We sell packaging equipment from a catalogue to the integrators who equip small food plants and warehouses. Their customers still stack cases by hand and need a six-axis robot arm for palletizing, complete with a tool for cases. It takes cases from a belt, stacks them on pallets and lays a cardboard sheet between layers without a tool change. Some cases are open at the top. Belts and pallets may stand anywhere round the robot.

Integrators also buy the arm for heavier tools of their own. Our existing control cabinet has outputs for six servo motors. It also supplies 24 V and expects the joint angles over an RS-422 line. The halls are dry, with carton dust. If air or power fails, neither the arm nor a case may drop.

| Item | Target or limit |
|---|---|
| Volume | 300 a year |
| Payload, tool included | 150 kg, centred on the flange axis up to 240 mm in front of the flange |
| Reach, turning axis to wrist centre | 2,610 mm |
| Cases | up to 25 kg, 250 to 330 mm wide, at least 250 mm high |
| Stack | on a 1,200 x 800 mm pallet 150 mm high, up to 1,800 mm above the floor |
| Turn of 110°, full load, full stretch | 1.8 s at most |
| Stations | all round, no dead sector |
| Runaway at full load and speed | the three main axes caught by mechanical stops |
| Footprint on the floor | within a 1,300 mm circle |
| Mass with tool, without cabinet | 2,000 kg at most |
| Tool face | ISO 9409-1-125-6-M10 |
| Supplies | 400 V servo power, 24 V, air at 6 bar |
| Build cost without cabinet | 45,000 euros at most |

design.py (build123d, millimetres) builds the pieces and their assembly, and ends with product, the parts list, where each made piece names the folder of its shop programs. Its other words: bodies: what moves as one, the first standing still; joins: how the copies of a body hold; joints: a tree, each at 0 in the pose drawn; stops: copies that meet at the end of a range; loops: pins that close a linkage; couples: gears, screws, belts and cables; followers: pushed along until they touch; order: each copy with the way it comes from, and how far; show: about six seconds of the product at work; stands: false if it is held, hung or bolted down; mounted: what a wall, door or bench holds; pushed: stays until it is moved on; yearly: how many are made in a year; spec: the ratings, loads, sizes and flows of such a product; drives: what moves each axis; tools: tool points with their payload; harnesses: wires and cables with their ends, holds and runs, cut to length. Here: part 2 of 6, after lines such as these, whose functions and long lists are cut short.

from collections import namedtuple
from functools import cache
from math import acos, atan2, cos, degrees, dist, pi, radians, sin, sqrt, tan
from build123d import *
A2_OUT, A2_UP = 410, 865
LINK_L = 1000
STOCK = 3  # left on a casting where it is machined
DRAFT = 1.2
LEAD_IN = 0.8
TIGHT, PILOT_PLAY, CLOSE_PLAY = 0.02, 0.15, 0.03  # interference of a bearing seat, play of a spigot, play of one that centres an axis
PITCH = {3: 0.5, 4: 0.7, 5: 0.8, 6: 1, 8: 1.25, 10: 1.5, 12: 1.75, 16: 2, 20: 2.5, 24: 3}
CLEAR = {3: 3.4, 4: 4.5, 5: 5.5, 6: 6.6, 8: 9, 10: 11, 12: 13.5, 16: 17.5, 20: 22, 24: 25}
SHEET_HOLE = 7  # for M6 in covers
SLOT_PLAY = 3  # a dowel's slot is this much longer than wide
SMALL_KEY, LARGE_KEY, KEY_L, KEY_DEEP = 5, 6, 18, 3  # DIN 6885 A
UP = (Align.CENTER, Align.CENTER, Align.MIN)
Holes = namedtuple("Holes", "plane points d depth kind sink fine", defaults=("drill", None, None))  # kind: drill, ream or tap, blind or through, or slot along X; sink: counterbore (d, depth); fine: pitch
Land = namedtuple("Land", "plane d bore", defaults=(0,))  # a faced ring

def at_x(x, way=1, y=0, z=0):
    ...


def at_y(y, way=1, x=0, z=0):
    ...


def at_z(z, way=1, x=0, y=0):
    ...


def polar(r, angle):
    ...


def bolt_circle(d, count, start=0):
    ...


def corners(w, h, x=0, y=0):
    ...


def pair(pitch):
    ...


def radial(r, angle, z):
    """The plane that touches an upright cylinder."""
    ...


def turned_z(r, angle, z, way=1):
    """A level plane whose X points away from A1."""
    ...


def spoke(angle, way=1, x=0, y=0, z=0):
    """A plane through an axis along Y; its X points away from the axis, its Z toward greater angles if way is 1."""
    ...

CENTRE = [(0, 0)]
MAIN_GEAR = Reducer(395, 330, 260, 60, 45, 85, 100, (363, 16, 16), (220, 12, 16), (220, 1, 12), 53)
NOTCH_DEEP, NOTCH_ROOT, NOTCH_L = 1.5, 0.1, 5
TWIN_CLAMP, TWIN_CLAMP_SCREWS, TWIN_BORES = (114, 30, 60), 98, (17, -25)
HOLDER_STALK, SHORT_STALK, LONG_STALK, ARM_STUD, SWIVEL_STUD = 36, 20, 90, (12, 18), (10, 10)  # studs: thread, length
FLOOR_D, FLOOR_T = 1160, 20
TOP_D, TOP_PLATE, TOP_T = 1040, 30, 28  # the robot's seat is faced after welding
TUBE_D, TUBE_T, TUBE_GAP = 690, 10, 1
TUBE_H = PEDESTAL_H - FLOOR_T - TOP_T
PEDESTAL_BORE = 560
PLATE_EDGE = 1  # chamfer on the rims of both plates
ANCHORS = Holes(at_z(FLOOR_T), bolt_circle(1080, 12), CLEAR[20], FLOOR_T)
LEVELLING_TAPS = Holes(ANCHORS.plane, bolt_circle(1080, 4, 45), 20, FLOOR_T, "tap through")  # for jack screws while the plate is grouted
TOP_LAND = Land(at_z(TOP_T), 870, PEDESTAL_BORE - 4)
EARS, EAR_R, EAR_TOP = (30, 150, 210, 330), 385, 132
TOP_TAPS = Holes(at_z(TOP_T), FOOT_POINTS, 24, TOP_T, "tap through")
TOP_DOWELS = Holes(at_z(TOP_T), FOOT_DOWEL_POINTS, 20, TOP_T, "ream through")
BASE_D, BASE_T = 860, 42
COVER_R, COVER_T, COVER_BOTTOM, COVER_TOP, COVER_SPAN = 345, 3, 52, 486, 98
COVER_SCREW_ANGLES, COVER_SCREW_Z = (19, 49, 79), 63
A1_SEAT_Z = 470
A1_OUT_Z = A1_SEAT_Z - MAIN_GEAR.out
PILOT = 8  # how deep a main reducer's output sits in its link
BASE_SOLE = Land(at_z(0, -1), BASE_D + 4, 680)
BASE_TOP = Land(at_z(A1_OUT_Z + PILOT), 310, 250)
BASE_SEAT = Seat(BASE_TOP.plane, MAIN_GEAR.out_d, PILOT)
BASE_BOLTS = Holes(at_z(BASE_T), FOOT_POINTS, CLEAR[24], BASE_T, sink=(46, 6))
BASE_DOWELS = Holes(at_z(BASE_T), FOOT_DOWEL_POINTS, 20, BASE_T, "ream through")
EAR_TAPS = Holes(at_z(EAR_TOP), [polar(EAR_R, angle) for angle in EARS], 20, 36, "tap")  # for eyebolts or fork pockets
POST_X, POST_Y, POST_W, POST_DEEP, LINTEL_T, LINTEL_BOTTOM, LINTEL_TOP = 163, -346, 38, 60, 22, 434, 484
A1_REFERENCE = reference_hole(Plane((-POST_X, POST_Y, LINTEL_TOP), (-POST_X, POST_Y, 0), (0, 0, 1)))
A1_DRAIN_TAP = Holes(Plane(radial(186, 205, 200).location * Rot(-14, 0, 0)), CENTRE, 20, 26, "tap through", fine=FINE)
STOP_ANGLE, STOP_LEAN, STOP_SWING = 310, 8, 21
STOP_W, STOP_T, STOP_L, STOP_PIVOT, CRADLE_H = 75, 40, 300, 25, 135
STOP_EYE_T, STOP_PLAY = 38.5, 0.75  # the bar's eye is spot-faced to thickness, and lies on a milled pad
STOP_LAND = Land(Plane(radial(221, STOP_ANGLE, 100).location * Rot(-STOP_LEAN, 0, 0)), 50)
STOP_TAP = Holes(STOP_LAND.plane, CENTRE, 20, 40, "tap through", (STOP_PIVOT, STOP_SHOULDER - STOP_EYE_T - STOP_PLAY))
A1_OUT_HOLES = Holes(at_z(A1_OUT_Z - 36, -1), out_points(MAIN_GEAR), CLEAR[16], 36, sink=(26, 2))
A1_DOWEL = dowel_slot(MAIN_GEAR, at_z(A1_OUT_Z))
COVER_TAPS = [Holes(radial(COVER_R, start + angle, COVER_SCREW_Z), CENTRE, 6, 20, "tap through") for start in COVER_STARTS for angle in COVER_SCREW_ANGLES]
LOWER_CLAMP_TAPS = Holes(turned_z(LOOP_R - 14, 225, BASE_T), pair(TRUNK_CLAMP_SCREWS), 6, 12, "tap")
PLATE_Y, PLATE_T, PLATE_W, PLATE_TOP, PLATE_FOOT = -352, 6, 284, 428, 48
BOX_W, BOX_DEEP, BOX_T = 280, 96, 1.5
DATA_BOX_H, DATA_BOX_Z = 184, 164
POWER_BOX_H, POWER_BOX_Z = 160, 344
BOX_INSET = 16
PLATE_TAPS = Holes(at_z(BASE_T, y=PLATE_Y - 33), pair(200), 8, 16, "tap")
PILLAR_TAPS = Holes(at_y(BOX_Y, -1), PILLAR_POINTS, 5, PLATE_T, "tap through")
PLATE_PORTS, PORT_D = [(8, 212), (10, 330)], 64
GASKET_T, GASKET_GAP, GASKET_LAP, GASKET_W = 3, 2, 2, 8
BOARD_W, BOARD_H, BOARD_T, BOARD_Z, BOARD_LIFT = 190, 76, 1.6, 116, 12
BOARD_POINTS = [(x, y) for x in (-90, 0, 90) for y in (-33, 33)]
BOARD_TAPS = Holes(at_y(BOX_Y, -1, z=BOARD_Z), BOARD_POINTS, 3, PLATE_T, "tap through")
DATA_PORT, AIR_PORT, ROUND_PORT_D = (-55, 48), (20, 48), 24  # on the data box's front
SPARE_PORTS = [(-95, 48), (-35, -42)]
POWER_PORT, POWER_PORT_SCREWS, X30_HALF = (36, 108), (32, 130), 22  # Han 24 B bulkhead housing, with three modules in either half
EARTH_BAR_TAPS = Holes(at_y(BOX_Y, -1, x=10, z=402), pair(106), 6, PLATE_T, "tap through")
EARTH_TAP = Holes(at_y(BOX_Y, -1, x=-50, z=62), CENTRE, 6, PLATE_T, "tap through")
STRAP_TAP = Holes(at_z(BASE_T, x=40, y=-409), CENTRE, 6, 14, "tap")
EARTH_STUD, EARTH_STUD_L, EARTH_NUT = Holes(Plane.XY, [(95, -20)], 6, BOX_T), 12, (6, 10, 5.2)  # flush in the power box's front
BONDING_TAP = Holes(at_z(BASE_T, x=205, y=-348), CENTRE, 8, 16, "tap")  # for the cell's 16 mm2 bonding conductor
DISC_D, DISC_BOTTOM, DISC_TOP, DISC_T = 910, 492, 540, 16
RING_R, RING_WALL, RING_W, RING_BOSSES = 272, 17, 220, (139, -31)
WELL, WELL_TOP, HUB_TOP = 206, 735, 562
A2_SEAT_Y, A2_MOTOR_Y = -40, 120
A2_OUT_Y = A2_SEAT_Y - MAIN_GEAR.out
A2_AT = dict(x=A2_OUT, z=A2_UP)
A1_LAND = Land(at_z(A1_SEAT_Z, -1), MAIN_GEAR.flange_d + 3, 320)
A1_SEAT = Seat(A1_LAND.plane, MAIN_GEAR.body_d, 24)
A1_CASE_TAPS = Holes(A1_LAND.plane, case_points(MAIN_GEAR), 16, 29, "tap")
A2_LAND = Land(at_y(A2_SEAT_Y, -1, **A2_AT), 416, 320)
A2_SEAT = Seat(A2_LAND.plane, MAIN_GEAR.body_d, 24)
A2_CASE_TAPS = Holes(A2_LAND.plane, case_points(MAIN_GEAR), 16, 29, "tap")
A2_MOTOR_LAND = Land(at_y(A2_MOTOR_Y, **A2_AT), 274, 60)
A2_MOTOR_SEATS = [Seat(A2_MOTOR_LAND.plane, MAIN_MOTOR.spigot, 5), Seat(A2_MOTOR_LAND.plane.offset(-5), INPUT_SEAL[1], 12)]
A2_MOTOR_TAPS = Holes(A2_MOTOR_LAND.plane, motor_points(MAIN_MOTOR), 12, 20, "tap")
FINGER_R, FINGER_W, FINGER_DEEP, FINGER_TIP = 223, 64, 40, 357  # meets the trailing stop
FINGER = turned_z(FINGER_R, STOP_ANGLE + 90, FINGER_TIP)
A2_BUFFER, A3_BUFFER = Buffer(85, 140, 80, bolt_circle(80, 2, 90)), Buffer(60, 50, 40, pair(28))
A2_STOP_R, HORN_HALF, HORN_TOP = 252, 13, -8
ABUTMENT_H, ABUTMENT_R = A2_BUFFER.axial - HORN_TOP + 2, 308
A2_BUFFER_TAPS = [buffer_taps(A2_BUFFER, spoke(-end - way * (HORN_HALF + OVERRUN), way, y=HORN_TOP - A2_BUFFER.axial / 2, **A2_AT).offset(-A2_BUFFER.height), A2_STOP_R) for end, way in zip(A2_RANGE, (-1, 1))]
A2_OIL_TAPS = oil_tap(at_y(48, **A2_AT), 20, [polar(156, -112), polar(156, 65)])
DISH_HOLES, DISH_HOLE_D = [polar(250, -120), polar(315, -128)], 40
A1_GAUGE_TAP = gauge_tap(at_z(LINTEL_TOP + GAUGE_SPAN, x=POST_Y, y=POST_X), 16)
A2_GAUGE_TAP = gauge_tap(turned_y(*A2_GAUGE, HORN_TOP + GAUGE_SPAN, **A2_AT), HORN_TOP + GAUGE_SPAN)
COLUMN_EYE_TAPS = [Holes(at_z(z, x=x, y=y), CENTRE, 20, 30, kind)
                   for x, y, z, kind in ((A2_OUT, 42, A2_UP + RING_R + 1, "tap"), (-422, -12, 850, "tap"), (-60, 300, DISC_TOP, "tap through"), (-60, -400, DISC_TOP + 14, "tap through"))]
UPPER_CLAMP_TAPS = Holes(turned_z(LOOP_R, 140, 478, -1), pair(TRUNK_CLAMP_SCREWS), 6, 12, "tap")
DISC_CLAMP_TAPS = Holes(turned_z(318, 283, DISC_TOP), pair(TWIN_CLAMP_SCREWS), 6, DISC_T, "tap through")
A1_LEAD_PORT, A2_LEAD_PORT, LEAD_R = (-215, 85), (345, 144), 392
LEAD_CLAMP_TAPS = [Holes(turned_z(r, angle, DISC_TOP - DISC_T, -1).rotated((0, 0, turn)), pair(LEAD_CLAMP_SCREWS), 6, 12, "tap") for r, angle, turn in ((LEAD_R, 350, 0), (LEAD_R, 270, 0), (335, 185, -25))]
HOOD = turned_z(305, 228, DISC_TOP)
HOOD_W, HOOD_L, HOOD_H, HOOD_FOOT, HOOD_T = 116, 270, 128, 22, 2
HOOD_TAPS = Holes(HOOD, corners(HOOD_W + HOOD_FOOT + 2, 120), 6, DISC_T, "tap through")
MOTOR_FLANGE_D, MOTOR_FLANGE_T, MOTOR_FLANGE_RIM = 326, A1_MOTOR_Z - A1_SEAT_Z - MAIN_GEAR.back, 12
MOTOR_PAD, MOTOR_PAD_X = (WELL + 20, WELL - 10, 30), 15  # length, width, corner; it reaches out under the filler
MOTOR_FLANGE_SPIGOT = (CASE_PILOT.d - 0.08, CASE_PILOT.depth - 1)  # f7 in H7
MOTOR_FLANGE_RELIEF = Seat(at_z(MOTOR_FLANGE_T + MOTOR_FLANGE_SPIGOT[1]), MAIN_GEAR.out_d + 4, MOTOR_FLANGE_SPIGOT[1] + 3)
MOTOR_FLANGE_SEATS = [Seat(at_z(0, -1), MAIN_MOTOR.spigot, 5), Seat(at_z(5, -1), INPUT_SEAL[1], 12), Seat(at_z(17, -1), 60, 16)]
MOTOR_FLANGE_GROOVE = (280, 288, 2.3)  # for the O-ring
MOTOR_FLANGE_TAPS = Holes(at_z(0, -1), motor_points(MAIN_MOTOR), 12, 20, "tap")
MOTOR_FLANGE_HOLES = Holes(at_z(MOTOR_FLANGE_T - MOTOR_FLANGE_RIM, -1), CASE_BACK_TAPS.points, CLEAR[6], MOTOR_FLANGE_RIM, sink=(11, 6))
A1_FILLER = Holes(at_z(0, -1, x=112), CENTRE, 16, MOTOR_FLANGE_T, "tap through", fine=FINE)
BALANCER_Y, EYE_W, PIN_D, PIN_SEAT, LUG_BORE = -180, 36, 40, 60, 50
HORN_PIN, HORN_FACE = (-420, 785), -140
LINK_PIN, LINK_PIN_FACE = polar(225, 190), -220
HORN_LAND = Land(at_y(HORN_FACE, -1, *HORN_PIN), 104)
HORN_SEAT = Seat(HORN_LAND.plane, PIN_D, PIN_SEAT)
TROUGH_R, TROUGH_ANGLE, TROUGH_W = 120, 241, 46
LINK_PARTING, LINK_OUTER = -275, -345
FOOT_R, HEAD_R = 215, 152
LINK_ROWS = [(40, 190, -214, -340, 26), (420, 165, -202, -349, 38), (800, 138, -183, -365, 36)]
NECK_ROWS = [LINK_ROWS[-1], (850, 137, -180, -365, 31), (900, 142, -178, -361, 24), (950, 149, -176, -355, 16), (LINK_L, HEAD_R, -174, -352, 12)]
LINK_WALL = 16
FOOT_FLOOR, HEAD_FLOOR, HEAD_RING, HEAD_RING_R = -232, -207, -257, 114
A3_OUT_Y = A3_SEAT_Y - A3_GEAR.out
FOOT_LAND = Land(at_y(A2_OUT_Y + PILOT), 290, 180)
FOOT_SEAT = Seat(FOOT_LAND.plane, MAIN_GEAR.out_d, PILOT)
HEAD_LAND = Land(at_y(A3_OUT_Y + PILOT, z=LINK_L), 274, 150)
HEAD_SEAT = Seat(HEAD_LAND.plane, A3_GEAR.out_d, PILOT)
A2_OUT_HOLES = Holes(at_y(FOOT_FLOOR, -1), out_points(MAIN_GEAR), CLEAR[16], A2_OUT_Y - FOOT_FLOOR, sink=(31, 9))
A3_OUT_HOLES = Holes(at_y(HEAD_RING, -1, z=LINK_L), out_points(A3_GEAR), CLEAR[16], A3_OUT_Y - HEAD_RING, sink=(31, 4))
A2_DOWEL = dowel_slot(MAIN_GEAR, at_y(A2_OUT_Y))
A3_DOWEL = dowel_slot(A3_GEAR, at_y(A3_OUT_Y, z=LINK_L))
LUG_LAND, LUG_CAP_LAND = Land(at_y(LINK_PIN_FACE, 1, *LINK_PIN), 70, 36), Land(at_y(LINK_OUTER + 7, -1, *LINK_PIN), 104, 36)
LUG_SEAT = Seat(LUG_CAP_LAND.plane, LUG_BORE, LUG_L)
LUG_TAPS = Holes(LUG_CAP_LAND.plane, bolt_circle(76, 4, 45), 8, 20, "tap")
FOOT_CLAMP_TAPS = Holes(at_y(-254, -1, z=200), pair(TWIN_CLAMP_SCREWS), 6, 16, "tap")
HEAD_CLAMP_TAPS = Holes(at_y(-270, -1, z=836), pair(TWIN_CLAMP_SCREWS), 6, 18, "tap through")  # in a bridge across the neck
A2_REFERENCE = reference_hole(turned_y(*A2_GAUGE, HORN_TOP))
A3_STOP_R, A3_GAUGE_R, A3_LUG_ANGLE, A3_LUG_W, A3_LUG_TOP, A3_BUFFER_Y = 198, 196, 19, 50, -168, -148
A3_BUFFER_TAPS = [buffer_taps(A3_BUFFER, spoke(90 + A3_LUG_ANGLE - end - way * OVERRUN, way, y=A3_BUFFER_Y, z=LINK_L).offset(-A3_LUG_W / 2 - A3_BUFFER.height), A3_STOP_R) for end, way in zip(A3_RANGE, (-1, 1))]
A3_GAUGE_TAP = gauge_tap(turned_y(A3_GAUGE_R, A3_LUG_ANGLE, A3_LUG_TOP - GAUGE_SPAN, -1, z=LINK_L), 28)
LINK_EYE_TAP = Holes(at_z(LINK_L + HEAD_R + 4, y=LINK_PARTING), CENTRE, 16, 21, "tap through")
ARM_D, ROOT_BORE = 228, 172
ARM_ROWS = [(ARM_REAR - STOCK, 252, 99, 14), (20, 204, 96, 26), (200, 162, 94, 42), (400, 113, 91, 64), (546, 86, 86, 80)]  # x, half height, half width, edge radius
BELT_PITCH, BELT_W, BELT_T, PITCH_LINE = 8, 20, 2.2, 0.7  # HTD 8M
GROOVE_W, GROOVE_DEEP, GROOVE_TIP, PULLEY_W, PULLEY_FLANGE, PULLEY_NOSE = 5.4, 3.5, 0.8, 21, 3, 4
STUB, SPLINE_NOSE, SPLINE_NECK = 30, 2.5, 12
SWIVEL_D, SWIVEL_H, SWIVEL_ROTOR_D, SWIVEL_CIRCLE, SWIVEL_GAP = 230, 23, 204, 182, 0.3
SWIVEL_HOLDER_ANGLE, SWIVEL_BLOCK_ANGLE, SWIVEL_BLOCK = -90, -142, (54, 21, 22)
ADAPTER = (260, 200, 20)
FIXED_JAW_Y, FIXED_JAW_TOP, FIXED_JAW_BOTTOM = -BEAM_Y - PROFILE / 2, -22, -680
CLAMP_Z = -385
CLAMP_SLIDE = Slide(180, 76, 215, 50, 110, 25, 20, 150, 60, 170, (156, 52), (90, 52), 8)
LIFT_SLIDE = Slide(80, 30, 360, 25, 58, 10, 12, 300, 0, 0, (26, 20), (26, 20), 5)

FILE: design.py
CLAMP_CYLINDER = at_y(FIXED_JAW_Y, z=CLAMP_Z)
# A check valve in the port that shuts the clamp keeps the grip when air or current fails; only pressure in the opening line unlocks it
AIR_THREAD = (13.16, 9, 1.337)  # ISO 228 G1/4: diameter, length, pitch
CLAMP_PORTS = [Holes(at_x(side * CLAMP_SLIDE.width / 2, side, z=110 - 70 * side), CENTRE, AIR_THREAD[0], AIR_THREAD[1] + 3, fine=AIR_THREAD[2]) for side in (1, -1)]
FITTING_L = 48
FITTING_INLET, FITTING_PILOT = at_x(-26, -1, z=20), at_z(FITTING_L)
# Magnetic switches in the cylinders' slots report the jaw open, the jaw shut on nothing, and the lifts up
SWITCH, SWITCH_X, SWITCH_BACK = (5, 5, 26), 8, 17
VALVES, VALVES_Z, VALVES_SCREWS = (175, 135, 80), -215, (150, 110)
LIFT_X, LIFT_TOP, BRACKET_T = 342, -ADAPTER[2], 6
LIFT_BOTTOM = LIFT_TOP - LIFT_SLIDE.length - LIFT_SLIDE.out - LIFT_SLIDE.yoke
# Each lift carries a flat block: on a plate lie the ejector and a closed bar, under whose ends sit two flat cups for slip sheets.
CUP_ARM, CUP_ARM_CORNER, CUP_ARM_X = (180, 250, 10), 6, 386
BAR_L, BAR_W, BAR_H, BAR_WALL, BAR_CORNER, BAR_CAP_T = 360, 60, 50, 3, 2, 4
BAR_X = CUP_ARM_X + (CUP_ARM[0] - BAR_W) / 2
BAR_HOLES = Holes(at_z(BAR_H), pair(160), CLEAR[8], BAR_H)
BAR_CUP_HOLES = Holes(at_z(0, -1), pair(304), CLEAR[12], BAR_H)
CUP_STEM, CUP_NUT = BAR_H + 14, (12, 18, 10.8)
EJECTOR, EJECTOR_X, EJECTOR_Y = (116, 78, 58), 356, -85
EJECTOR_HOLES = Holes(at_z(EJECTOR[2]), pair(94), CLEAR[6], EJECTOR[2], sink=(11, 8))
CUP_ARM_TAPS = Holes(at_z(CUP_ARM[2]), [(BAR_X - CUP_ARM_X, y) for y, _ in BAR_HOLES.points], 8, CUP_ARM[2], "tap through")
EJECTOR_TAPS = Holes(at_z(CUP_ARM[2], x=EJECTOR_X - CUP_ARM_X), [(x, side * EJECTOR_Y) for x, _ in EJECTOR_HOLES.points for side in (1, -1)], 6, CUP_ARM[2], "tap through")  # for the right side and the left

# Ring holders of the hoses stand on stalks
ARM_HOLDER_TAPS = [Holes(plane, CENTRE, ARM_STUD[0], 24, "tap") for plane in (at_z(172, x=300), Plane(Pos(365, -32, 130) * Rot(0, 26, 0) * Rot(36, 0, 0)))]
ROOT_HOLDER_TAP = Holes(radial(ARM_D / 2, 148, 72), CENTRE, ARM_STUD[0], 20, "tap")
SWIVEL_HOLDER_TAP = Holes(Plane(radial(SWIVEL_D / 2 + 4, SWIVEL_HOLDER_ANGLE, 14).location * Rot(-14, 0, 0)), CENTRE, SWIVEL_STUD[0], SWIVEL_STUD[1] + 2)


# ================================================================ Modelling helpers
def listed(features):
    return features if isinstance(features, list) else [features]


def spots(holes, lift=0):
    """Where the holes of one or several patterns lie, lifted along their axis."""
    return [h.plane.location * Pos(x, y, lift) for h in listed(holes) for x, y in h.points]


def heads(holes, washer=0):
    """Where the heads of the screws bear."""
    return [spot for h in listed(holes) for spot in spots(h, washer - (h.sink[1] if h.sink else 0))]


def outline(points):
    """A polygon; a third number rounds that corner."""
    area = sum(a[0] * b[1] - a[1] * b[0] for a, b in zip(points, [*points[1:], points[0]]))
    with BuildSketch() as sketch:
        Polygon(*[p[:2] for p in (points if area > 0 else points[::-1])], align=None)
        for x, y, radius in (p for p in points if len(p) > 2):
            fillet(sketch.vertices().sort_by_distance((x, y, 0))[0], radius)
    return sketch.sketch


def teardrop(a, radius_a, b, radius_b):
    """Two circles and their outer tangents."""
    along, spread = degrees(atan2(b[1] - a[1], b[0] - a[0])), degrees(acos((radius_a - radius_b) / dist(a, b)))
    on_a, on_b = (lambda t: Vector(a) + Vector(polar(radius_a, along + t))), (lambda t: Vector(b) + Vector(polar(radius_b, along + t)))
    with BuildSketch() as sketch:
        with BuildLine():
            ThreePointArc(on_a(spread), on_a(180), on_a(-spread))
            Line(on_a(-spread), on_b(-spread))
            ThreePointArc(on_b(-spread), on_b(0), on_b(spread))
            Line(on_b(spread), on_a(spread))
        make_face()
    return sketch.sketch


def rounded(width, depth, radius):
    with BuildSketch() as sketch:
        RectangleRounded(width, depth, radius) if radius else Rectangle(width, depth)
    return sketch.sketch


def channel(width, height):
    """A U that stands on the origin and opens toward +Y."""
    with BuildSketch() as sketch:
        with Locations((0, height)):
            SlotOverall(2 * height, width, rotation=90)
        Rectangle(width, height, align=(Align.CENTER, Align.MIN), mode=Mode.INTERSECT)
    return sketch.sketch


def pad(sketch, plane, amount, taper=0, mode=Mode.ADD):
    """Extrudes a sketch along a plane's Z."""
    extrude(plane * sketch, amount, dir=plane.z_dir, taper=taper, mode=mode)


def spin(profile, plane=Plane.XY, mode=Mode.ADD):
    """Revolves a half section (radius, height) about a plane's Z."""
    revolve(plane * (Plane.XZ * outline(profile)), Axis(plane.origin, plane.z_dir), mode=mode)


def blend(radius):
    """Fillets the last feature into what it stands on."""
    fillet(edges(Select.NEW), radius)


def rod(plane, d, length, mode=Mode.ADD):
    with Locations(plane):
        Cylinder(d / 2, length, align=UP, mode=mode)


def block(plane, width, depth, height, radius=0, mode=Mode.ADD):
    pad(rounded(width, depth, radius), plane, height, mode=mode)


def hexagon(plane, flats, height, mode=Mode.ADD):
    pad(outline(bolt_circle(flats / cos(pi / 6), 6)), plane, height, mode=mode)


def pilot_hole(holes):
    """Diameter and full depth of the drill that goes ahead of a blind tap or reamer."""
    return (round(holes.d - (holes.fine or PITCH[holes.d]) + 0.01, 1), holes.depth + 2 * PITCH[holes.d]) if "tap" in holes.kind else (holes.d - 0.2 if holes.d < 13 else round(2 * holes.d - 0.8) / 2, holes.depth + 1)


def drill(*patterns):
    for holes in patterns:
        r, rim = holes.d / 2, holes.sink
        profile = [(0, 0), (rim[0] / 2, 0), (rim[0] / 2, -rim[1]), (r, -rim[1])] if rim else [(0, 0), (r, 0)]
        profile += [(r, -holes.depth)]
        if holes.kind in ("tap", "ream"):
            core, deep = pilot_hole(holes)
            profile += [(core / 2, -holes.depth), (core / 2, -deep), (0, -deep - 0.3 * core)]
        else:
            profile += [(0, -holes.depth)]
        with BuildPart(mode=Mode.PRIVATE) as cutter:
            if holes.kind == "slot":
                with BuildSketch():
                    SlotOverall(holes.d + SLOT_PLAY, holes.d)
                extrude(amount=-holes.depth)
            else:
                spin(profile)
        with Locations(*spots(holes)):
            add(cutter.part, mode=Mode.SUBTRACT)


def bore(*seats):
    for plane, d, depth in seats:
        spin([(0, 0), (d / 2 + LEAD_IN, 0), (d / 2, -LEAD_IN), (d / 2, -depth), (0, -depth)], plane, Mode.SUBTRACT)


def face_off(*lands, height=STOCK + 1):
    for land in lands:
        rod(land.plane, land.d, height, Mode.SUBTRACT)


def stepped(start, outside, inside=(), edge=0.5, noses=(0, 0), last=-1):
    """Half section of a turned piece from steps (diameter, end), with its outer corners chamfered; noses are longer lead-ins at its start and at the end of its last step."""
    def side(steps):
        return [(d / 2, z) for (d, end), begin in zip(steps, [start] + [s[1] for s in steps]) for z in (begin, end)]
    points, profile = side(outside) + side(inside or [(0, outside[-1][1])])[::-1], []
    longer = dict(zip((points[0], side(outside)[2 * last + 1]), noses))
    for before, here, after in zip(points[-1:] + points, points, points[1:] + points[:1]):
        back, on = Vector(before) - Vector(here), Vector(after) - Vector(here)
        if here[0] and on.cross(back).Z > 0 and min(back.length, on.length) > 1.5 * edge:
            profile += [tuple(Vector(here) + way.normalized() * (longer.get(here) or edge))[:2] for way in (back, on)]
        else:
            profile += [here]
    return profile


def drafted_section(half_width, low, parting, high, radius):
    """Cross-section of a cast beam, widest at its parting."""
    lean = tan(radians(2))
    right = [(half_width - lean * (parting - low), low, radius), (half_width, parting), (half_width - lean * (high - parting), high, radius)]
    return outline(right + [(-p[0], *p[1:]) for p in right[::-1]])


def folded(points, t):
    """Section of a sheet bent square along a centre line; the inside radius is one thickness."""
    ways = [(Vector(b) - Vector(a)).normalized() for a, b in zip(points, points[1:])]
    sides = []
    for way in (1, -1):
        normals = [Vector(-w.Y, w.X) * (way * t / 2) for w in ways]
        bends = [(*tuple(Vector(p) + m + n)[:2], t if way * u.cross(v).Z > 0 else 2 * t) for p, m, n, u, v in zip(points[1:], normals, normals[1:], ways, ways[1:])]
        sides.append([tuple(Vector(points[0]) + normals[0])[:2], *bends, tuple(Vector(points[-1]) + normals[-1])[:2]])
    return outline(sides[0] + sides[1][::-1])


Keyseat = namedtuple("Keyseat", "d z width")  # on the +X side of a shaft along Z


def key_plane(seat):
    return Plane((seat.d / 2 - KEY_DEEP, 0, seat.z), (0, 0, 1), (1, 0, 0))


def keyseat(*seats):
    for seat in seats:
        with BuildSketch() as slot:
            SlotOverall(KEY_L, seat.width - TIGHT)  # P9, the tight seat of DIN 6885
        pad(slot.sketch, key_plane(seat), KEY_DEEP + 1, mode=Mode.SUBTRACT)


def keyway_top(d, width):
    return d / 2 + width - KEY_DEEP + 0.3


def keyway(d, width, start, end):
    block(at_z(start, x=keyway_top(d, width) / 2), keyway_top(d, width), width, end - start, mode=Mode.SUBTRACT)


def pulley_d(teeth):
    return round(teeth * BELT_PITCH / pi - 2 * PITCH_LINE, 1)


def belt_grooves(teeth, start, width=PULLEY_W):
    rim = pulley_d(teeth) / 2
    with BuildSketch() as toothed:
        Circle(rim)
        with PolarLocations(rim - GROOVE_DEEP + GROOVE_W / 2, teeth):
            Circle(GROOVE_W / 2, mode=Mode.SUBTRACT)
        fillet(toothed.vertices(), GROOVE_TIP)
    with BuildSketch() as grooves:
        Circle(rim + 1)
        add(toothed.sketch, mode=Mode.SUBTRACT)
    pad(grooves.sketch, at_z(start), width, mode=Mode.SUBTRACT)


SPLINE_ANGLE, SPLINE_SHIFT, SPLINE_PLAY = 25, -0.1, 0.04  # involute splines of module 1, centred on their flanks
SPLINE_TIP, SPLINE_BORE, SPLINE_ROOT = 0.2, 2, 4.7  # how far the shaft's tips, the hub's tips and the shaft's roots lie under the reference diameter


def spline_points(d, hub=False):
    """Outline of a splined shaft of reference diameter d, or of the broach for its hub."""
    teeth, angle = d - SPLINE_BORE, radians(SPLINE_ANGLE)
    thick = pi / 2 + 2 * SPLINE_SHIFT * tan(angle) + SPLINE_PLAY * hub
    involute = lambda a: tan(a) - a
    half = lambda r: degrees(thick / teeth + involute(angle) - involute(acos(min(teeth / 2 * cos(angle) / r, 1))))
    radii = [(d - under) / 2 for under in ((SPLINE_BORE + 0.2, 1.1, 0) if hub else (SPLINE_ROOT, SPLINE_BORE + 0.2, 0))]
    return [polar(r, 360 * k / teeth + side * half(r)) for k in range(teeth) for side in (-1, 1) for r in radii[::-side]]


def spline(tube, shift=0):
    """Cuts the teeth on the shaft end that enters a tube."""
    with BuildSketch() as gaps:
        Circle(tube.socket / 2 + 1)
        add(outline(spline_points(tube.socket)), mode=Mode.SUBTRACT)
    pad(gaps.sketch, at_z(tube.end - tube.spline_l + shift), tube.spline_l, mode=Mode.SUBTRACT)


def spline_neck(tube):
    """Diameter, start and end of the hob's run-out."""
    return tube.socket - SPLINE_ROOT - 0.2, tube.end, tube.end + SPLINE_NECK


def turn_neck(d, start, end):
    spin([(d / 2, start), (d, start), (d, end), (d / 2, end)], mode=Mode.SUBTRACT)


def notch(plane, length=NOTCH_L):
    """A 90 degree V along a plane's X, with the cutter's cone at both ends."""
    with BuildSketch() as root:
        SlotCenterToCenter(length, NOTCH_ROOT)
    with BuildSketch() as rim:
        SlotCenterToCenter(length, NOTCH_ROOT + 2 * NOTCH_DEEP + 2)
    loft([plane.offset(-NOTCH_DEEP) * root.sketch, plane.offset(1) * rim.sketch], ruled=True, mode=Mode.SUBTRACT)


def boss(plane, d, height, foot=None):
    """A drafted boss whose top lies on a plane."""
    spin([(0, -height), ((foot or d + height / 5) / 2, -height), (d / 2, 0), (0, 0)], plane)


def spigot(plane, d, height):
    spin([(0, 0), (d / 2, 0), (d / 2, height - LEAD_IN), (d / 2 - LEAD_IN, height), (0, height)], plane)


def threads(*patterns):
    """The tapped holes of a piece, for the parts list."""
    return [{"male": False, "d": h.d, "pitch": h.fine or PITCH[h.d], "from": top.position, "to": end.position} for h in patterns for top, end in zip(spots(h), spots(h, -h.depth))]


def stud(d, length, fine=None):
    return [{"male": True, "d": d, "pitch": fine or PITCH[d], "from": [0, 0, 0], "to": [0, 0, -length]}]


# ================================================================ Pedestal
def make_floor_plate():
    with BuildPart() as plate:
        with BuildSketch():
            Circle(FLOOR_D / 2)
            Circle(PEDESTAL_BORE / 2, mode=Mode.SUBTRACT)
        extrude(amount=FLOOR_T)
        chamfer(plate.edges().group_by(SortBy.LENGTH)[-1].sort_by(Axis.Z)[-1], PLATE_EDGE)
        drill(ANCHORS, LEVELLING_TAPS)
    return plate.part


def rolled(radius, t, height, span):
    with BuildSketch(Plane.XZ) as wall:
        with Locations((radius, 0)):
            Rectangle(t, height, align=Align.MIN)
    revolve(wall.sketch, Axis.Z, span)


TUBE_SPAN = 360 - degrees(2 * TUBE_GAP / TUBE_D)


def make_pedestal_tube():
    with BuildPart() as tube:
        rolled(TUBE_D / 2 - TUBE_T, TUBE_T, TUBE_H, TUBE_SPAN)
    return tube.part


def make_top_plate():
    with BuildPart() as plate:
        with BuildSketch():
            Circle(TOP_D / 2)
            Circle(PEDESTAL_BORE / 2, mode=Mode.SUBTRACT)
        extrude(amount=TOP_PLATE)
        chamfer(plate.edges().group_by(SortBy.LENGTH)[-1], PLATE_EDGE)
        face_off(TOP_LAND)
        drill(TOP_TAPS, TOP_DOWELS)
    return plate.part


# ================================================================ Base
def base_frame_room():
    with BuildPart() as room:
        ceiling, top = A1_OUT_HOLES.plane.origin.Z, A1_OUT_Z + PILOT + STOCK
        spin([(0, -STOCK), (346, -STOCK), (336, 20, 8), (208, 20, 20), (132, ceiling, 5), (80, ceiling), (80, top), (0, top)])
        rod(STOP_LAND.plane.offset(-STOP_TAP.depth), STOP_LAND.d, STOP_TAP.depth, Mode.SUBTRACT)
    return room.part


def base_frame_outside():
    with BuildPart() as frame:
        top = A1_OUT_Z + PILOT + STOCK
        # Flange, the upstand that takes the covers, and the cone that carries A1
        spin([(0, -STOCK), (BASE_D / 2, -STOCK), (BASE_D / 2 - 2, BASE_T, 10), (COVER_R, BASE_T), (COVER_R - 0.6, 74, 3), (327, 74, 3), (325, BASE_T), (224, BASE_T, 6), (152, 335, 60), (150, top), (0, top)])
        # Lifting ears
        for angle in EARS:
            pad(outline([(-32, -24, 8), (32, -24, 14), (32, 24, 14), (-32, 24, 8)]), turned_z(EAR_R, angle, BASE_T - 2), EAR_TOP - BASE_T + 2, taper=3)
            blend(4)
        # Posts and lintel that guard the connector boxes
        top = LINTEL_TOP + STOCK
        for x in (-POST_X, POST_X):
            pad(rounded(POST_W, POST_DEEP, 11), at_z(BASE_T - 2, x=x, y=POST_Y), top - BASE_T + 2, taper=1)
            blend(1.5)
        pad(rounded(2 * POST_X, LINTEL_T, 3), at_z(LINTEL_BOTTOM, y=POST_Y - LINTEL_T / 2), top - LINTEL_BOTTOM, taper=1)
        # Cradle of the trailing stop
        with BuildPart() as cradle:
            pad(outline([(-67, -70), (67, -70), (145, CRADLE_H, 12), (-145, CRADLE_H, 12)]), STOP_LAND.plane.offset(-130), 130 + STOP_T)
            r, flank, relief = STOP_W / 2 + 1.5, Vector(polar(2 * CRADLE_H, 90 - STOP_SWING)), 3
            heel, floor = Vector(polar(r, -STOP_SWING)), STOP_LAND.plane.offset(-relief)
            pad(outline([(-heel.X, heel.Y), (heel.X, heel.Y), (heel.X + flank.X - 2.7, heel.Y + flank.Y), (2.7 - heel.X - flank.X, heel.Y + flank.Y)]), floor, STOP_T + relief, mode=Mode.SUBTRACT)
            rod(floor, 2 * r, STOP_T + relief, Mode.SUBTRACT)
            rod(floor, STOP_LAND.d - 4, relief + STOCK)
        blend(3)
    return frame.part


def make_base_frame():
    with BuildPart() as frame:
        add(base_frame_outside())
        add(base_frame_room(), mode=Mode.SUBTRACT)
        face_off(BASE_SOLE, BASE_TOP, STOP_LAND, Land(at_z(LINTEL_TOP), BASE_D))
        bore(BASE_SEAT)
        drill(BASE_BOLTS, A1_OUT_HOLES, A1_DOWEL, A1_REFERENCE, *BASE_TAPS)
    return frame.part


BASE_TAPS = [BASE_DOWELS, LOWER_CLAMP_TAPS, PLATE_TAPS, BONDING_TAP, STRAP_TAP, EAR_TAPS, STOP_TAP, A1_DRAIN_TAP, *COVER_TAPS]
STOP_HOLE = Holes(at_z(STOP_T), CENTRE, STOP_PIVOT, STOP_T, "ream through", (40, STOP_T - STOP_EYE_T))


def stop_bar_flat():
    with BuildSketch() as flat:
        Circle(STOP_W / 2)
        add(outline([(-STOP_W / 2, 0), (STOP_W / 2, 0), (STOP_W / 2, STOP_L, 8), (-STOP_W / 2, STOP_L, 8)]))
    return flat.sketch


def make_stop_bar():
    with BuildPart() as bar:
        pad(stop_bar_flat(), Plane.XY, STOP_T)
        drill(STOP_HOLE)
    return bar.part


def make_base_cover():
    with BuildPart() as cover:
        rolled(COVER_R, COVER_T, COVER_TOP - COVER_BOTTOM, COVER_SPAN)
        for angle in COVER_SCREW_ANGLES:
            rod(radial(COVER_R - 1, angle, COVER_SCREW_Z - COVER_BOTTOM), SHEET_HOLE, COVER_T + 2, Mode.SUBTRACT)
    return cover.part


def make_box_plate():
    with BuildPart() as plate:
        y, z = PLATE_Y - PLATE_T / 2, BASE_T + PLATE_T / 2
        pad(folded([(y, PLATE_TOP), (y, z), (PLATE_Y - PLATE_FOOT, z)], PLATE_T), at_x(-PLATE_W / 2), PLATE_W)
        drill(Holes(PILLAR_TAPS.plane, PLATE_PORTS, PORT_D, PLATE_T), Holes(PLATE_TAPS.plane.offset(PLATE_T), PLATE_TAPS.points, CLEAR[8], PLATE_T), PILLAR_TAPS, BOARD_TAPS, EARTH_TAP, EARTH_BAR_TAPS)
    return plate.part


def box_gasket_flat():
    low, high = DATA_BOX_Z - DATA_BOX_H / 2 - GASKET_LAP, POWER_BOX_Z + POWER_BOX_H / 2 + GASKET_LAP
    with BuildSketch() as flat:
        with Locations((0, (low + high) / 2)):
            RectangleRounded(BOX_W + 2 * GASKET_LAP, high - low, 3)
        for height, z in ((DATA_BOX_H, DATA_BOX_Z), (POWER_BOX_H, POWER_BOX_Z)):
            with Locations((0, z)):
                RectangleRounded(BOX_W - 2 * GASKET_W, height - 2 * GASKET_W, 3, mode=Mode.SUBTRACT)
    return flat.sketch


def make_box_gasket():
    with BuildPart() as gasket:
        pad(box_gasket_flat(), Plane.XY, GASKET_T)
    return gasket.part


TRAY_DEEP, SEAM_GAP = BOX_DEEP - GASKET_GAP, 0.1


def tray(height):
    """A box folded from one sheet: its front lies on z = 0, its sides point to -z. The sides meet corner to corner; seams and bend reliefs are TIG-welded shut and dressed."""
    for across, along, plane in ((BOX_W, height, Plane.XZ), (height, BOX_W, Plane.YZ)):
        half, length, side = (across - BOX_T) / 2, along - 4 * BOX_T - 1, along - 2 * (BOX_T + SEAM_GAP)
        pad(folded([(-half, -TRAY_DEEP), (-half, -BOX_T / 2), (half, -BOX_T / 2), (half, -TRAY_DEEP)], BOX_T), plane.offset(-length / 2), length)
        for x in (-half, half):
            block(Plane(plane.location * Pos(x, -TRAY_DEEP / 2 - BOX_T - 0.25, -side / 2)), BOX_T, TRAY_DEEP - 2 * BOX_T - 0.5, side)
    drill(Holes(Plane.XY, corners(BOX_W - 2 * BOX_INSET, height - 2 * BOX_INSET), CLEAR[5], BOX_T))


def make_data_box():
    with BuildPart() as box:
        tray(DATA_BOX_H)
        drill(Holes(Plane.XY, [DATA_PORT, AIR_PORT, *SPARE_PORTS], ROUND_PORT_D + 0.5, BOX_T))
    return box.part


POWER_SIDE = Plane((-BOX_W / 2, 0, -BOX_DEEP / 2), (0, 0, 1), (-1, 0, 0))
SIGNAL_SIDE = Plane((BOX_W / 2, 30, -BOX_DEEP / 2), (0, 0, 1), (1, 0, 0))


def make_power_box():
    with BuildPart() as box:
        tray(POWER_BOX_H)
        block(POWER_SIDE.offset(-BOX_T), *POWER_PORT, BOX_T, 3, Mode.SUBTRACT)
        drill(Holes(POWER_SIDE, corners(*POWER_PORT_SCREWS), CLEAR[4], BOX_T), Holes(SIGNAL_SIDE, CENTRE, ROUND_PORT_D + 0.5, BOX_T), EARTH_STUD)
    return box.part


def make_resolver_board():
    with BuildPart() as board:
        block(Plane.XY, BOARD_W, BOARD_H, BOARD_T)
        drill(Holes(at_z(BOARD_T), BOARD_POINTS, 3.2, BOARD_T))
    return board.part


# ================================================================ Rotating column
def shoulder_outline(inset=0):
    """The ring round A2 and the foot on which it stands, seen from the side."""
    r, centre, foot = RING_R - inset, Vector(A2_OUT, A2_UP), DISC_TOP - 12 + 1.8 * inset
    leaves = centre + Vector(polar(r, -50))
    toe = (leaves.X - (leaves.Y - foot) / tan(radians(40)), foot)
    with BuildSketch() as sketch:
        with BuildLine():
            CenterArc(centre, r, -50, 230)
            Polyline((A2_OUT - r, A2_UP), (A2_OUT - r, foot), toe, leaves)
        make_face()
    return sketch.sketch

@cache
def column_outside():
    with BuildPart() as column:
        r = DISC_D / 2
        # Disc with its skirt, and the hub for the A1 reducer
        spin([(0, A1_SEAT_Z - STOCK), (204, A1_SEAT_Z - STOCK), (207, DISC_TOP - DISC_T, 10), (r - 18, DISC_TOP - DISC_T, 8), (r - 15, DISC_BOTTOM), (r, DISC_BOTTOM), (r - 2, DISC_TOP, 10), (204, DISC_TOP, 8), (192, HUB_TOP, 8), (0, HUB_TOP)])
        pad(outline([(x, y, 8) for x, y in ((-52, -22), (52, -22), (52, 22), (-52, 22))]), UPPER_CLAMP_TAPS.plane.offset(-48), 48, taper=3)
        pad(outline([(-FINGER_W / 2, 0, 4), (FINGER_W / 2, 0, 4), (FINGER_W / 2 + 1, 50), (FINGER_W / 2 + 38, 172), (-FINGER_W / 2 - 38, 172), (-FINGER_W / 2 - 1, 50)]), Plane(FINGER.location * at_x(-FINGER_DEEP / 2).location), FINGER_DEEP)
        for tap in (A1_GAUGE_TAP, COLUMN_EYE_TAPS[2]):
            boss(Plane(tap.plane.location * at_z(-tap.depth, -1).location), 52, 22)
        boss(COLUMN_EYE_TAPS[3].plane, 44, 16, 52)
        # Box round the A1 motor
        pad(outline([(150, 204, 8), (-196, 204, 14), (-345, 84, 14), (-345, -14, 14), (-126, -123, 14), (150, -123, 8)]), at_z(DISC_TOP - 2), WELL_TOP - DISC_TOP + 2, taper=DRAFT)
        blend(5)
        fillet(column.edges().group_by(Axis.Z)[-1], 3)
        # Spine and horn for the counterbalancer
        pad(outline([(-400, DISC_TOP - 2), (-330, DISC_TOP - 2), (-330, WELL_TOP - 2), (-112, WELL_TOP - 2), (-112, 820, 20), (-400, 842)]), at_y(12, -1), 30)
        pad(outline([(-432, DISC_TOP - 2), (-356, DISC_TOP - 2), (-364, 850, 30), (-482, 850, 40), (-486, 690, 200)]), at_y(16, -1), 56)
        spin([(0, 0), (58, 0), (50, 16, 10), (47, 103 + STOCK), (0, 103 + STOCK)], HORN_LAND.plane.offset(-103))
        # Shoulder ring: a dish that is open to the left, with ribs round the motor's boss
        with BuildPart() as ring:
            pad(shoulder_outline(), at_y(RING_W, -1), RING_W)
            fillet(ring.edges().filter_by(Plane.XZ).filter_by_position(Axis.Z, DISC_TOP, 2000), 7)
            pad(shoulder_outline(RING_WALL), at_y(RING_W, -1), RING_W - 20, mode=Mode.SUBTRACT)
            for angle, reach in ((0, 260), (45, 260), (90, 260), (135, 260), (180, 260), (202, 282), (225, 368), (248, 338), (275, 312), (315, 260)):
                pad(outline([(125, 10), (reach, 10), (reach, RING_W - 8), (215, RING_W - 8, 30), (150, A2_MOTOR_Y - 6), (125, A2_MOTOR_Y - 6)]), spoke(angle, **A2_AT).offset(-6), 12)
            spin([(0, A2_SEAT_Y - STOCK), (205, A2_SEAT_Y - STOCK), (207, 10), (194, 10), (188, 48, 10), (137, 48, 4), (133, A2_MOTOR_Y + STOCK), (0, A2_MOTOR_Y + STOCK)], at_y(0, **A2_AT))
            # Abutments of the A2 buffers
            with BuildPart() as abutments:
                for plane in (taps.plane for taps in A2_BUFFER_TAPS):
                    root, tip = ((y - plane.origin.Y) * plane.y_dir.Y for y in (14, -ABUTMENT_H))
                    pad(outline([(root, 0), (tip, 0, 2), (tip, -32, 8), (root, -116)]), Plane(plane.location * at_x(-100).location), 180)
                    core = plane.from_local_coords((-28, 0, -56))
                    rod(at_y(-4, -1, core.X, core.Z), 44, ABUTMENT_H, Mode.SUBTRACT)
                spin([(216, -ABUTMENT_H), (ABUTMENT_R, -ABUTMENT_H, 3), (ABUTMENT_R, -4, 10), (RING_R - 8, 14), (216, 14)], at_y(0, **A2_AT), Mode.INTERSECT)
            boss(A2_GAUGE_TAP.plane, 34, 13)
            boss(COLUMN_EYE_TAPS[0].plane, 40, 46, 48)
            for angle in RING_BOSSES:
                x, z = polar(RING_R + 2, angle)
                spin([(0, 0), (17, 0, 5), (17, 60, 5), (0, 60)], at_y(150, x=A2_OUT + x, z=A2_UP + z))
        # Gusset from the ring down to the box, with its two struts
        pad(outline([(145, WELL_TOP - 10), (145, 890), (-60, WELL_TOP - 10)]), at_y(198, -1), 16)
        pad(outline([(145, 900), (-66, 728), (145, DISC_TOP - 2), (145, DISC_TOP + 20), (-42, 727), (145, 879)]), at_y(RING_W - 8, -1), 26)
    return column.part


@cache
def column_rooms():
    """What the cores keep free."""
    with BuildPart() as rooms:
        seat = MAIN_GEAR.body_d / 2
        ceiling = MAIN_GEAR.back + MOTOR_FLANGE_RIM + 4
        spin([(0, -STOCK), (seat - STOCK, -STOCK), (seat - STOCK, 20), (seat + 4, 23), (seat + 4, ceiling, 5), (0, ceiling)], at_z(A1_SEAT_Z))
        block(at_z(A1_SEAT_Z + 30, y=MOTOR_PAD_X), WELL, WELL + 2 * MOTOR_PAD_X, WELL_TOP - A1_SEAT_Z - 30, MOTOR_PAD[2])
        block(at_z(HUB_TOP, y=100), WELL, 160, WELL_TOP - HUB_TOP, 20)
        pad(outline([(-122, 184, 12), (-190, 184, 12), (-324, 76, 12), (-324, -2, 12), (-220, -54, 12), (-220, 60, 60), (-190, 120, 60)]), at_z(DISC_TOP - DISC_T), WELL_TOP - DISC_TOP)
        pad(outline([(-120, 184, 12), (-190, 184, 12), (-260, 60), (-260, -34, 12), (-120, -104, 12)]), at_z(HUB_TOP), WELL_TOP - DISC_T - HUB_TOP)
        rod(at_z(WELL_TOP - 30, 1, *A1_LEAD_PORT), 70, 30)
        block(at_z(DISC_TOP - DISC_T, 1, *A2_LEAD_PORT), 64, 120, 40, 30)
        rod(A1_GAUGE_TAP.plane, 34, 25)
        block(HOOD.offset(-DISC_T), 84, 240, DISC_T, 30)
        pad(outline([(-46, 690, 6), (-46, 620, 6), (30, 620, 6)]), at_y(206, -1), 30)
        for x, z in DISH_HOLES:
            rod(at_y(0, x=A2_OUT + x, z=A2_UP + z), DISH_HOLE_D, 20)
        spin([(0, A2_SEAT_Y - STOCK), (seat - STOCK, A2_SEAT_Y - STOCK), (seat - STOCK, -20), (seat + 4, -17), (seat + 4, 28, 4), (94, 28, 10), (90, 96, 10), (31, 96), (31, A2_MOTOR_Y + STOCK), (0, A2_MOTOR_Y + STOCK)], at_y(0, **A2_AT))
        rod(at_y(16, -1, *HORN_PIN), PIN_D - 2 * STOCK, 16 - HORN_FACE + STOCK)
    return rooms.part


def make_column():
    with BuildPart() as column:
        add(column_outside())
        add(column_rooms(), mode=Mode.SUBTRACT)
        face_off(A1_LAND, A2_LAND, A2_MOTOR_LAND, HORN_LAND)
        bore(A1_SEAT, A2_SEAT, HORN_SEAT, *A2_MOTOR_SEATS)
        drill(*COLUMN_TAPS)
    return column.part


COLUMN_TAPS = [A1_CASE_TAPS, A2_CASE_TAPS, A2_MOTOR_TAPS, *A2_BUFFER_TAPS, *COLUMN_EYE_TAPS, A2_OIL_TAPS, A1_GAUGE_TAP, A2_GAUGE_TAP, UPPER_CLAMP_TAPS, DISC_CLAMP_TAPS, HOOD_TAPS, *LEAD_CLAMP_TAPS]


def make_a1_motor_flange():
    with BuildPart() as flange:
        block(at_z(0, x=MOTOR_PAD_X), *MOTOR_PAD[:2], MOTOR_FLANGE_T, MOTOR_PAD[2])
        rod(at_z(MOTOR_FLANGE_T, -1), MOTOR_FLANGE_D, MOTOR_FLANGE_RIM)
        spigot(at_z(MOTOR_FLANGE_T), *MOTOR_FLANGE_SPIGOT)
        inner, outer, deep = MOTOR_FLANGE_GROOVE
        spin([(inner / 2, 0), (outer / 2, 0), (outer / 2, deep), (inner / 2, deep)], at_z(MOTOR_FLANGE_T, -1), Mode.SUBTRACT)
        bore(MOTOR_FLANGE_RELIEF, *MOTOR_FLANGE_SEATS)
        drill(MOTOR_FLANGE_TAPS, MOTOR_FLANGE_HOLES, A1_FILLER)
    return flange.part


def make_cable_hood():
    with BuildPart() as hood:
        side, low, high = (HOOD_W - HOOD_T) / 2, HOOD_T / 2, HOOD_H - HOOD_T / 2
        toe = HOOD_W / 2 + HOOD_FOOT
        pad(folded([(-toe, low), (-side, low), (-side, high), (side, high), (side, low), (toe, low)], HOOD_T), Plane.XZ.offset(-HOOD_L / 2), HOOD_L)
        drill(Holes(at_z(HOOD_T), HOOD_TAPS.points, SHEET_HOLE, HOOD_T))
    return hood.part


PIN_COLLAR = HORN_FACE - BALANCER_Y - EYE_W / 2
BALANCER_PIN = stepped(4 - PIN_SEAT, [(PIN_D + 0.05, 0), (52, PIN_COLLAR - 0.2), (PIN_D - 0.06, PIN_COLLAR + EYE_W + 0.2)], edge=1)
PIN_TAP = Holes(at_z(PIN_COLLAR + EYE_W + 0.2), CENTRE, 10, 22, "tap")
PIN_CAP = stepped(0, [(54, 4)], [(CLEAR[10], 4)])


def make_balancer_pin():
    with BuildPart() as pin:
        spin(BALANCER_PIN)
        drill(PIN_TAP)
    return pin.part


# The link arm's pin is drawn out from the outside, which frees the counterbalancer with the arm in place. z = 0 is the face under its flange.
LUG_CAP, CIRCLIP = (100, 10), (37.5, 46.5, 1.75)  # DIN 471 40 x 1.75
LUG_EYE = LUG_CAP_LAND.plane.origin.Y - BALANCER_Y
LUG_GROOVE = (CIRCLIP[0], LUG_EYE - EYE_W / 2 - 2.85, LUG_EYE - EYE_W / 2 - 1)
LUG_PIN = stepped(LUG_GROOVE[1] - 4.15, [(PIN_D - 0.06, LUG_EYE + EYE_W / 2 + 1), (LUG_BORE - CLOSE_PLAY, 0), LUG_CAP], edge=1, noses=(0, 2))
LUG_PIN_HOLES = Holes(at_z(LUG_CAP[1]), LUG_TAPS.points, CLEAR[8], LUG_CAP[1])


def make_lug_pin():
    with BuildPart() as pin:
        spin(LUG_PIN)
        turn_neck(*LUG_GROOVE)
        drill(LUG_PIN_HOLES)
    return pin.part


def make_pin_cap():
    with BuildPart() as cap:
        spin(PIN_CAP)
    return cap.part


# ================================================================ Link arm
def link_section(row, wall=0):
    z, half, inner, outer, radius = row
    return at_z(z) * drafted_section(half - wall, outer + wall, LINK_PARTING, inner - wall, max(radius - wall, 6))


def link_beam(wall=0):
    for rows in (LINK_ROWS, NECK_ROWS):
        loft([link_section(row, wall) for row in rows])


@cache
def link_arm_outside():
    with BuildPart() as link:
        link_beam()
        revolve(split(link_section(NECK_ROWS[-1]), Plane.YZ, mode=Mode.PRIVATE).face(), Axis((0, 0, LINK_L), (0, -1, 0)), 180)
        foot, head = A2_OUT_Y + PILOT + STOCK, A3_OUT_Y + PILOT + STOCK
        spin([(0, LINK_OUTER), (FOOT_R - 4, LINK_OUTER, 16), (FOOT_R, LINK_PARTING), (FOOT_R - 3, -210, 20), (144, -210, 6), (142, foot), (0, foot)], at_y(0))
        spin([(0, HEAD_FLOOR), (133, HEAD_FLOOR), (131, head), (0, head)], at_y(0, z=LINK_L))
        # Trough for the counterbalancer's rod, and the lug for its pin
        pad(channel(TROUGH_W, 30), Plane(spoke(TROUGH_ANGLE, y=BALANCER_Y).location * Pos(TROUGH_R, 0, -100) * Rot(0, 0, -90)), 200, mode=Mode.SUBTRACT)
        spin([(0, LINK_OUTER + 4), (60, LINK_OUTER + 4, 14), (64, LINK_PARTING), (62, LINK_PIN_FACE + STOCK, 8), (0, LINK_PIN_FACE + STOCK)], at_y(0, 1, *LINK_PIN))
        # Horn that meets the A2 buffers, with its flared root
        flank = tan(radians(HORN_HALF))
        horn = outline([(side * (flank * r - 1), r, 6) for side, r in ((-1, 213), (1, 213), (1, 294), (-1, 294))])
        pad(horn, at_y(HORN_TOP, -1), 210, taper=-1)
        loft([at_y(y, -1, z=A2_STOP_R) * rounded(width, depth, 20) for y, width, depth in ((-140, 96, 78), (-218, 200, 120))])
        # Abutment of the A3 buffers: a pad for each and a web between them
        for taps in A3_BUFFER_TAPS:
            block(Plane(Pos(0, -14, 0) * taps.plane.offset(-26).location), A3_BUFFER.radial + 2, A3_BUFFER.axial + 28, 26, 6)
        web = A3_BUFFER_TAPS[0].plane.offset(-13).origin
        pad(rounded(2 * abs(web.X), 22, 4), at_y(A3_BUFFER_Y + 18, -1, z=web.Z), 60, taper=-1.5)
        # Ear for the A3 gauge cartridge
        pad(outline([(-58, -34), (19, -18, 16), (19, 18, 16), (-58, 34)]), A3_GAUGE_TAP.plane.offset(-A3_GAUGE_TAP.depth), A3_GAUGE_TAP.depth, taper=-2)
        boss(LINK_EYE_TAP.plane, 38, 6, 50)
    return link.part


FOOT_OPENING = ((0, 0), 150, (0, 180), 78)
HEAD_OPENING = ((0, LINK_L), 137, (0, 905), 111)


@cache
def link_arm_room():
    with BuildPart() as room:
        link_beam(LINK_WALL)
        for opening, r, floor in ((FOOT_OPENING, FOOT_R - 10, FOOT_FLOOR), (HEAD_OPENING, HEAD_R - 8, HEAD_FLOOR)):
            rod(at_y(floor, z=opening[0][1]), 2 * r, 60, Mode.SUBTRACT)
            pad(teardrop(*opening), at_y(floor, -1), floor - LINK_OUTER + 24)
        spin([(0, HEAD_RING), (HEAD_RING_R, HEAD_RING, 3), (HEAD_RING_R + 2, HEAD_FLOOR), (0, HEAD_FLOOR)], at_y(0, z=LINK_L), Mode.SUBTRACT)
        spin([(0, FOOT_FLOOR), (FOOT_R - 24, FOOT_FLOOR, 10), (FOOT_R - 24, LINK_OUTER + 20, 10), (0, LINK_OUTER + 20)], at_y(0))
        rod(at_y(LINK_OUTER, 1, *LINK_PIN), 116, 130, Mode.SUBTRACT)
        for z, r, floor, land in ((0, 92, FOOT_FLOOR, FOOT_LAND), (LINK_L, 74, HEAD_RING, HEAD_LAND)):
            top = land.plane.origin.Y - 28
            spin([(0, floor), (r, floor), (r - 3, top, 8), (0, top)], at_y(0, z=z))
        # Seats of the hose clamps run from wall to wall; the lower backs the horn
        block(at_y(FOOT_CLAMP_TAPS.plane.origin.Y, z=244), 2 * FOOT_R, 124, 45, mode=Mode.SUBTRACT)
        loft([at_y(y, -1, z=A2_STOP_R + 4) * rounded(width, depth, 12) for y, width, depth in ((-120, 46, 34), (-256, 170, 68))])
        block(at_y(HORN_TOP - 26, -1, z=A2_STOP_R + 4), 46, 34, 100, 12)
        block(HEAD_CLAMP_TAPS.plane.offset(-HEAD_CLAMP_TAPS.depth), 2 * HEAD_R, TWIN_CLAMP[1] + 4, HEAD_CLAMP_TAPS.depth, mode=Mode.SUBTRACT)
        rod(at_y(LINK_OUTER, 1, *LINK_PIN), LUG_BORE - 2 * STOCK, 135)
    return room.part


LINK_TAPS = [FOOT_CLAMP_TAPS, HEAD_CLAMP_TAPS, *A3_BUFFER_TAPS, A3_GAUGE_TAP, LUG_TAPS, LINK_EYE_TAP]


def make_link_arm():
    with BuildPart() as link:
        add(link_arm_outside())
        add(link_arm_room(), mode=Mode.SUBTRACT)
        face_off(FOOT_LAND, HEAD_LAND)
        face_off(LUG_LAND, LUG_CAP_LAND, height=12)
        bore(FOOT_SEAT, HEAD_SEAT, LUG_SEAT)
        drill(A2_OUT_HOLES, A3_OUT_HOLES, A2_DOWEL, A3_DOWEL, A2_REFERENCE, *LINK_TAPS)
    return link.part


# ================================================================ Forearm
def arm_beam(wall=0):
    loft([Plane((x, 0, 0), (0, 0, -1), (1, 0, 0)) * drafted_section(high - wall, wall - wide, 0, wide - wall, max(radius - wall, 8)) for x, high, wide, radius in ARM_ROWS])
